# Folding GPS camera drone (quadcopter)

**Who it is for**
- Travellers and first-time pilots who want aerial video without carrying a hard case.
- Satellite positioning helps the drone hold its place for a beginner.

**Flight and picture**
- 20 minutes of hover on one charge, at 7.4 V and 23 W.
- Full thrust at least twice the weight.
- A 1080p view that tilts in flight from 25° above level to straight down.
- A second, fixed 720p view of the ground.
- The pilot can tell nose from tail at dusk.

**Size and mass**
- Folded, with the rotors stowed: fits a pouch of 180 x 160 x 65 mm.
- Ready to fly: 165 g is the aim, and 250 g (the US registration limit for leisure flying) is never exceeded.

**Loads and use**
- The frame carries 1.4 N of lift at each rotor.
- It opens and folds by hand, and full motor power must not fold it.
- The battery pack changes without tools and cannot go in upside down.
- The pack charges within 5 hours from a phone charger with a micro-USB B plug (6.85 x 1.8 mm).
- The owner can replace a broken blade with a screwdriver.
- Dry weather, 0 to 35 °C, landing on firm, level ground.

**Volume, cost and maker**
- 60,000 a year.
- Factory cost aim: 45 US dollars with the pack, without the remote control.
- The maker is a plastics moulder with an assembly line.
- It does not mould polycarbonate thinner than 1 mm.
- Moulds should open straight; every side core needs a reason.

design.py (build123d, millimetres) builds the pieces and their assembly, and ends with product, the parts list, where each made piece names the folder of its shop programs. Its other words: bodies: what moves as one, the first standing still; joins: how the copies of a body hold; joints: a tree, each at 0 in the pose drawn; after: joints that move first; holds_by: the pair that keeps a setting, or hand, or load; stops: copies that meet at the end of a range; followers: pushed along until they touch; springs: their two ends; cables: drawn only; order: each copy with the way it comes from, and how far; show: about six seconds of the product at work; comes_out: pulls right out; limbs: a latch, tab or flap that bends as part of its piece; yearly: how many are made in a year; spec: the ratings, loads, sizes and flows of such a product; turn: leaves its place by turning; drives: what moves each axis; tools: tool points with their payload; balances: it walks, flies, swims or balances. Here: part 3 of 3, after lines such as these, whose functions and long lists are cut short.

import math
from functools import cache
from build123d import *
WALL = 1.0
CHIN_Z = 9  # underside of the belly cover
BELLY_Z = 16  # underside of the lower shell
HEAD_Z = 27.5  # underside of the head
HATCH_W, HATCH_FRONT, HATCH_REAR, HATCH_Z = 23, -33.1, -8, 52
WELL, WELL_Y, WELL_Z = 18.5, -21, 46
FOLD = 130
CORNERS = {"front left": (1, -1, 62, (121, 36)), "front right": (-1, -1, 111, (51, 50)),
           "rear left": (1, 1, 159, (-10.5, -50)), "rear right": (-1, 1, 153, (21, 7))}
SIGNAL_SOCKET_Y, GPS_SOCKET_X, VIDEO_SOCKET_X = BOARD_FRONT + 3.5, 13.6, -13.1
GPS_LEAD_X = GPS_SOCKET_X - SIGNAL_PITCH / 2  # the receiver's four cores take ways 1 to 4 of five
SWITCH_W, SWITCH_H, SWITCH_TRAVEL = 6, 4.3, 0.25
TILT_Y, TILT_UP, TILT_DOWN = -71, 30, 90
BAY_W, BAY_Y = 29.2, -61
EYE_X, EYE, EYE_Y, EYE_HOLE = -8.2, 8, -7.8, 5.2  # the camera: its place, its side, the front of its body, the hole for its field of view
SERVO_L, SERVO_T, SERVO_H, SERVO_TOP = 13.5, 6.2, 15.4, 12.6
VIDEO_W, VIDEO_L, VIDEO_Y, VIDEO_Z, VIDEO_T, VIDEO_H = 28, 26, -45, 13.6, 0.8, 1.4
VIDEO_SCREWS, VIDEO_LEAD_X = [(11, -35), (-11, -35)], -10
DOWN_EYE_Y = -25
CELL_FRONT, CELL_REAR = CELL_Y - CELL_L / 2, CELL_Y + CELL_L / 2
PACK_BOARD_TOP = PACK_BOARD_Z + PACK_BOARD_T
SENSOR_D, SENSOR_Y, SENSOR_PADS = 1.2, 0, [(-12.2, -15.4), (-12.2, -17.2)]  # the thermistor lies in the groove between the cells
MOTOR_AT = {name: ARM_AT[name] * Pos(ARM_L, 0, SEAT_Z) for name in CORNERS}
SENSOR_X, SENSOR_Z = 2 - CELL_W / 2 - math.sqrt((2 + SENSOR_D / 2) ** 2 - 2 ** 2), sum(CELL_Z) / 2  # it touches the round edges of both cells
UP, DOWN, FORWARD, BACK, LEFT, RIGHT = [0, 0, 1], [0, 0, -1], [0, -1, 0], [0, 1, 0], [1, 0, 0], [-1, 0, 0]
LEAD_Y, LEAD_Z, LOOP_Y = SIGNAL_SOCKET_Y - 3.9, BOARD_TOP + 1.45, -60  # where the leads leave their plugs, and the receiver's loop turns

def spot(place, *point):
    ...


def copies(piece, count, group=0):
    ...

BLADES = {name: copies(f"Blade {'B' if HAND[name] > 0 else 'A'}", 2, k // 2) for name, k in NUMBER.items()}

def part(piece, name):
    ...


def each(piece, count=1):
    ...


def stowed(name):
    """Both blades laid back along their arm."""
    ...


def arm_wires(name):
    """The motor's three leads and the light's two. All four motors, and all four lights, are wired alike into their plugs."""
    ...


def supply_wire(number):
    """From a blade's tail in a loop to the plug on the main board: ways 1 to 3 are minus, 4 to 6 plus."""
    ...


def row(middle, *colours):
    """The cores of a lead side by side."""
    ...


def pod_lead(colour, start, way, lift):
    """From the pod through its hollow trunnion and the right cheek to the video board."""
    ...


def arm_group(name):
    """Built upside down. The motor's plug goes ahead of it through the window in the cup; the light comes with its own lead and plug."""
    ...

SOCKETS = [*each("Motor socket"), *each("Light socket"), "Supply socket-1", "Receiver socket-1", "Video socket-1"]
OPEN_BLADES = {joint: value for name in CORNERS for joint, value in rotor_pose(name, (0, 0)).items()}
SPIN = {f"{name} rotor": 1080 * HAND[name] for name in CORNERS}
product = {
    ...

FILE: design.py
    # Rails: 7.4 V, 12 A at most, from two cells through the pack's 15 A fuse and protection, the blade plug and three 22 AWG leads a pole
    # to a keyed plug on the main board; 5 V, 1 A, from the main board's step-down converter, which the button latches on; 3.3 V, 0.15 A, from its regulator.
    # Charging: 5 V, 0.55 A, from micro-USB through the pack's charger, which balances the cells and reads the thermistor between them.
    # Each motor: its own three-phase bridge and commutating processor on the main board, three 28 AWG wires through the hinge, no brake and no encoder.
    # That processor sets the sense of turning, and shuts the bridge when a blocked rotor induces no voltage.
    # Each arm light: 7.4 V behind a 0.2 A resetting fuse, a transistor on the main board, two 32 AWG wires and a plug of its own.
    # Receiver: 3.3 V and serial, four cores on a five-way plug, in a loop so that it is plugged in with the top shell held off.
    # Video board: 5 V and serial, four cores on a four-way plug. On both plugs way 1 is ground and way 2 the supply.
    # Compass: on the main board's tongue.
    # Servo and both cameras: the video board; the cameras' flat leads are drawn by their thickness
    # There is no stop circuit: after a long press the processor drops the converter, and the bridges lose their control. Pulling the pack isolates all.
    "cables": [
        *[wire for name in CORNERS for wire in arm_wires(name)],
        *[supply_wire(number) for number in range(1, 7)],
        *[{"d": 0.6, "finish": f"{colour} rubber", "through": [
            ["frame", [x, WELL_Y - WELL / 2 + 0.2, WELL_Z + 1.5], FORWARD], ["frame", [x, HATCH_FRONT - 5, WELL_Z + 1.5], FORWARD],
            ["frame", [x + GPS_LEAD_X, LOOP_Y, WELL_Z + 0.5], FORWARD], ["frame", [x + GPS_LEAD_X, LOOP_Y - 2.5, WELL_Z - 1.8], DOWN],
            ["frame", [x + GPS_LEAD_X, LOOP_Y, LEAD_Z], BACK], ["frame", [x + GPS_LEAD_X, LEAD_Y, LEAD_Z], BACK]]}
          for x, colour in row(0, "black", "red", "yellow", "green")],
        *[{"d": 0.6, "finish": f"{colour} rubber", "through": [
            ["frame", [x + VIDEO_SOCKET_X, LEAD_Y, LEAD_Z], FORWARD], ["frame", [x + VIDEO_SOCKET_X, VIDEO_Y - 6, LEAD_Z], FORWARD],
            ["frame", [x + VIDEO_SOCKET_X, VIDEO_Y - 11, LEAD_Z - 6], DOWN], ["frame", [x + VIDEO_LEAD_X, VIDEO_Y, BELLY_Z + 4], DOWN],
            ["frame", [x + VIDEO_LEAD_X, VIDEO_Y, VIDEO_Z + VIDEO_T + VIDEO_H], DOWN]]} for x, colour in row(0, "black", "red", "yellow", "white")],
        {"d": 0.8, "finish": "black rubber", "through": [
            ["frame", [6, VIDEO_Y - 10.5, VIDEO_Z + VIDEO_T + VIDEO_H], UP], ["frame", [2, BAY_Y + 4, HEAD_Z - 1], UP],
            ["frame", [2, BAY_Y - 1, HEAD_Z + 3.5], FORWARD], ["frame", [2, TILT_Y + 0.5, HEAD_Z + WALL + 0.7], FORWARD]]},
        *[{"d": 0.3, "finish": "black rubber", "through": [
            ["battery", [SENSOR_X, SENSOR_Y - 2, SENSOR_Z + lift], FORWARD], ["battery", [SENSOR_X - 0.2, CELL_FRONT - 4, PACK_BOARD_TOP + 0.4 + lift], FORWARD],
            ["battery", [x, y, PACK_BOARD_TOP + 0.15], [1, -1, -0.2]]]} for (x, y), lift in zip(SENSOR_PADS, (-0.16, 0.16))],
        {"d": 0.3, "finish": "orange plastic", "through": [
            ["frame", [0, DOWN_EYE_Y - EYE / 2 + 2, CHIN_Z + WALL + 3.7], FORWARD], ["frame", [0, VIDEO_Y + 12.2, VIDEO_Z + VIDEO_T + 0.5], FORWARD]]},
        *[pod_lead(colour, (SERVO_TOP - SERVO_H, TILT_Y), [-1, 0, 0], lift) for colour, lift in (("brown", -0.9), ("red", -0.3), ("orange", 0.3))],
        pod_lead("black", (EYE_X, TILT_Y + EYE_Y + 3.5), BACK, 0.9),
    ],
    "order": [
        *[group for name in CORNERS for group in arm_group(name)],
        {"group": "board", "steps": [{"put": ["Main board-1"]}, {"put": SOCKETS, "from": UP, "travel": 6},
                                     {"put": ["Switch body-1", "Switch plunger-1"], "from": UP, "travel": 6}]},
        {"group": "top", "steps": [
            {"put": ["Top shell-1"]}, {"put": ["GPS receiver-1", "GPS patch-1"], "from": UP, "travel": 14},
            {"put": ["Hatch-1"], "turn": {"at": [0, HATCH_FRONT, 54.6], "axis": LEFT, "angle": 25}, "path": [[0, 2, 0.9], [0, 0, 10]]},
            {"put": ["Hatch screw-1"], "from": UP, "travel": 10}, {"put": ["Button-1"], "from": DOWN, "travel": 20}]},
        {"group": "pod", "steps": [
            {"put": ["Pod bottom-1"]}, {"put": ["Servo case-1", "Servo output-1"], "from": UP, "travel": 12}, {"put": ["Nose camera-1"], "from": UP, "travel": 12},
            {"put": ["Pod top-1"], "from": UP, "travel": 12}, {"put": copies("Pod screw", 2), "from": DOWN, "travel": 14},
            {"put": ["Camera window-1"], "from": FORWARD, "travel": 5}]},
        {"group": "belly", "steps": [
            {"put": ["Belly cover-1"]}, {"put": ["Belly camera-1", "Video board-1"], "from": UP, "travel": 10},
            {"put": copies("Video screw", 2), "from": UP, "travel": 10}, {"put": ["@pod"], "from": UP, "travel": 18},
            {"put": ["Horn screw-1"], "from": LEFT, "travel": 8}]},
        # The cells' tabs are soldered outside the case, where both faces of the board lie open
        {"group": "cells", "steps": [
            {"put": ["Pack board-1"]}, {"put": ["Pack socket-1", "Charging socket-1"], "from": UP, "travel": 6}, {"put": ["Cell-1"], "from": DOWN, "travel": 10},
            {"put": ["Cell-2"], "from": UP, "travel": 10}, {"put": ["Thermistor-1"], "from": RIGHT, "travel": 5}]},
        {"group": "pack", "steps": [
            {"put": ["Battery tray-1"]}, {"put": ["@cells"], "from": UP, "travel": 18}, {"put": ["Battery lid-1"], "from": UP, "travel": 14}]},
        {"put": ["Lower shell-1"]},
        # The belly goes on while the body is open: its lead comes up through the floor's window, and the aerial's is pressed on from above
        {"put": ["@belly"], "from": DOWN, "travel": 26},
        {"put": copies("Belly screw", 4), "from": DOWN, "travel": 14},
        {"put": ["Video aerial-1"], "from": UP, "travel": 10},
        {"put": ["Battery plug-1", *copies("Battery contact", 2)], "from": UP, "travel": 14},

        # The arms go on open and greased, so that the deck is on its posts before it meets their detents
        *[{"put": [f"@{name} arm"], "from": UP, "travel": 38} for name in CORNERS],
        {"put": ["Deck-1"], "from": UP, "travel": 15},
        {"put": each("Pivot screw"), "from": UP, "travel": 12},
        {"put": ["@board"], "from": UP, "travel": 10},
        {"put": each("Board screw"), "from": UP, "travel": 10},
        # The plugs are on their leads from the start: they come up through the deck's slots and window, the receiver's with the top shell
        *[{"put": [part("Motor plug", name), part("Light plug", name)], "from": [corner[0], 0, 0], "travel": 6} for name, corner in CORNERS.items()],
        {"put": ["Supply plug-1", "Receiver plug-1", "Video plug-1"], "from": FORWARD, "travel": 8},
        {"put": ["@top"], "from": UP, "travel": 15},
        {"put": copies("Shell screw", 6), "from": DOWN, "travel": 28},
        {"put": ["@pack"], "from": BACK, "travel": 95},
        {"put": [blade for name in CORNERS for blade in BLADES[name]], "from": UP, "travel": 10},
        {"put": each("Blade screw", 2), "from": UP, "travel": 10},
    ],
    "show": [
        {"move": {"power": SWITCH_TRAVEL}, "seconds": 0.2},
        {"move": {"power": 0}, "light": True, "seconds": 0.2},
        {"move": OPEN_BLADES, "seconds": 0.5},
        {"move": {**SPIN, "tilt": TILT_DOWN}, "seconds": 2, "steady": True},
        {"move": {**{joint: value + SPIN.get(joint, 0) for name in CORNERS for joint, value in stowed(name).items()}, "tilt": 0}, "seconds": 1},
        {"move": {f"{name} fold": FOLD for name in CORNERS}, "seconds": 1.3},
        {"move": {f"{name} fold": 0 for name in CORNERS}, "seconds": 1.3},
    ],
    "spec": {"grams": 165, "size": [None, None, 55], "volts": 7.4, "watts": 23, "run_hours": 0.33,
             "loads": [{"on": part("Motor base", name), "newtons": 1.4, "way": UP, "at": spot(at, 0, 0, 0)} for name, at in MOTOR_AT.items()]},
}
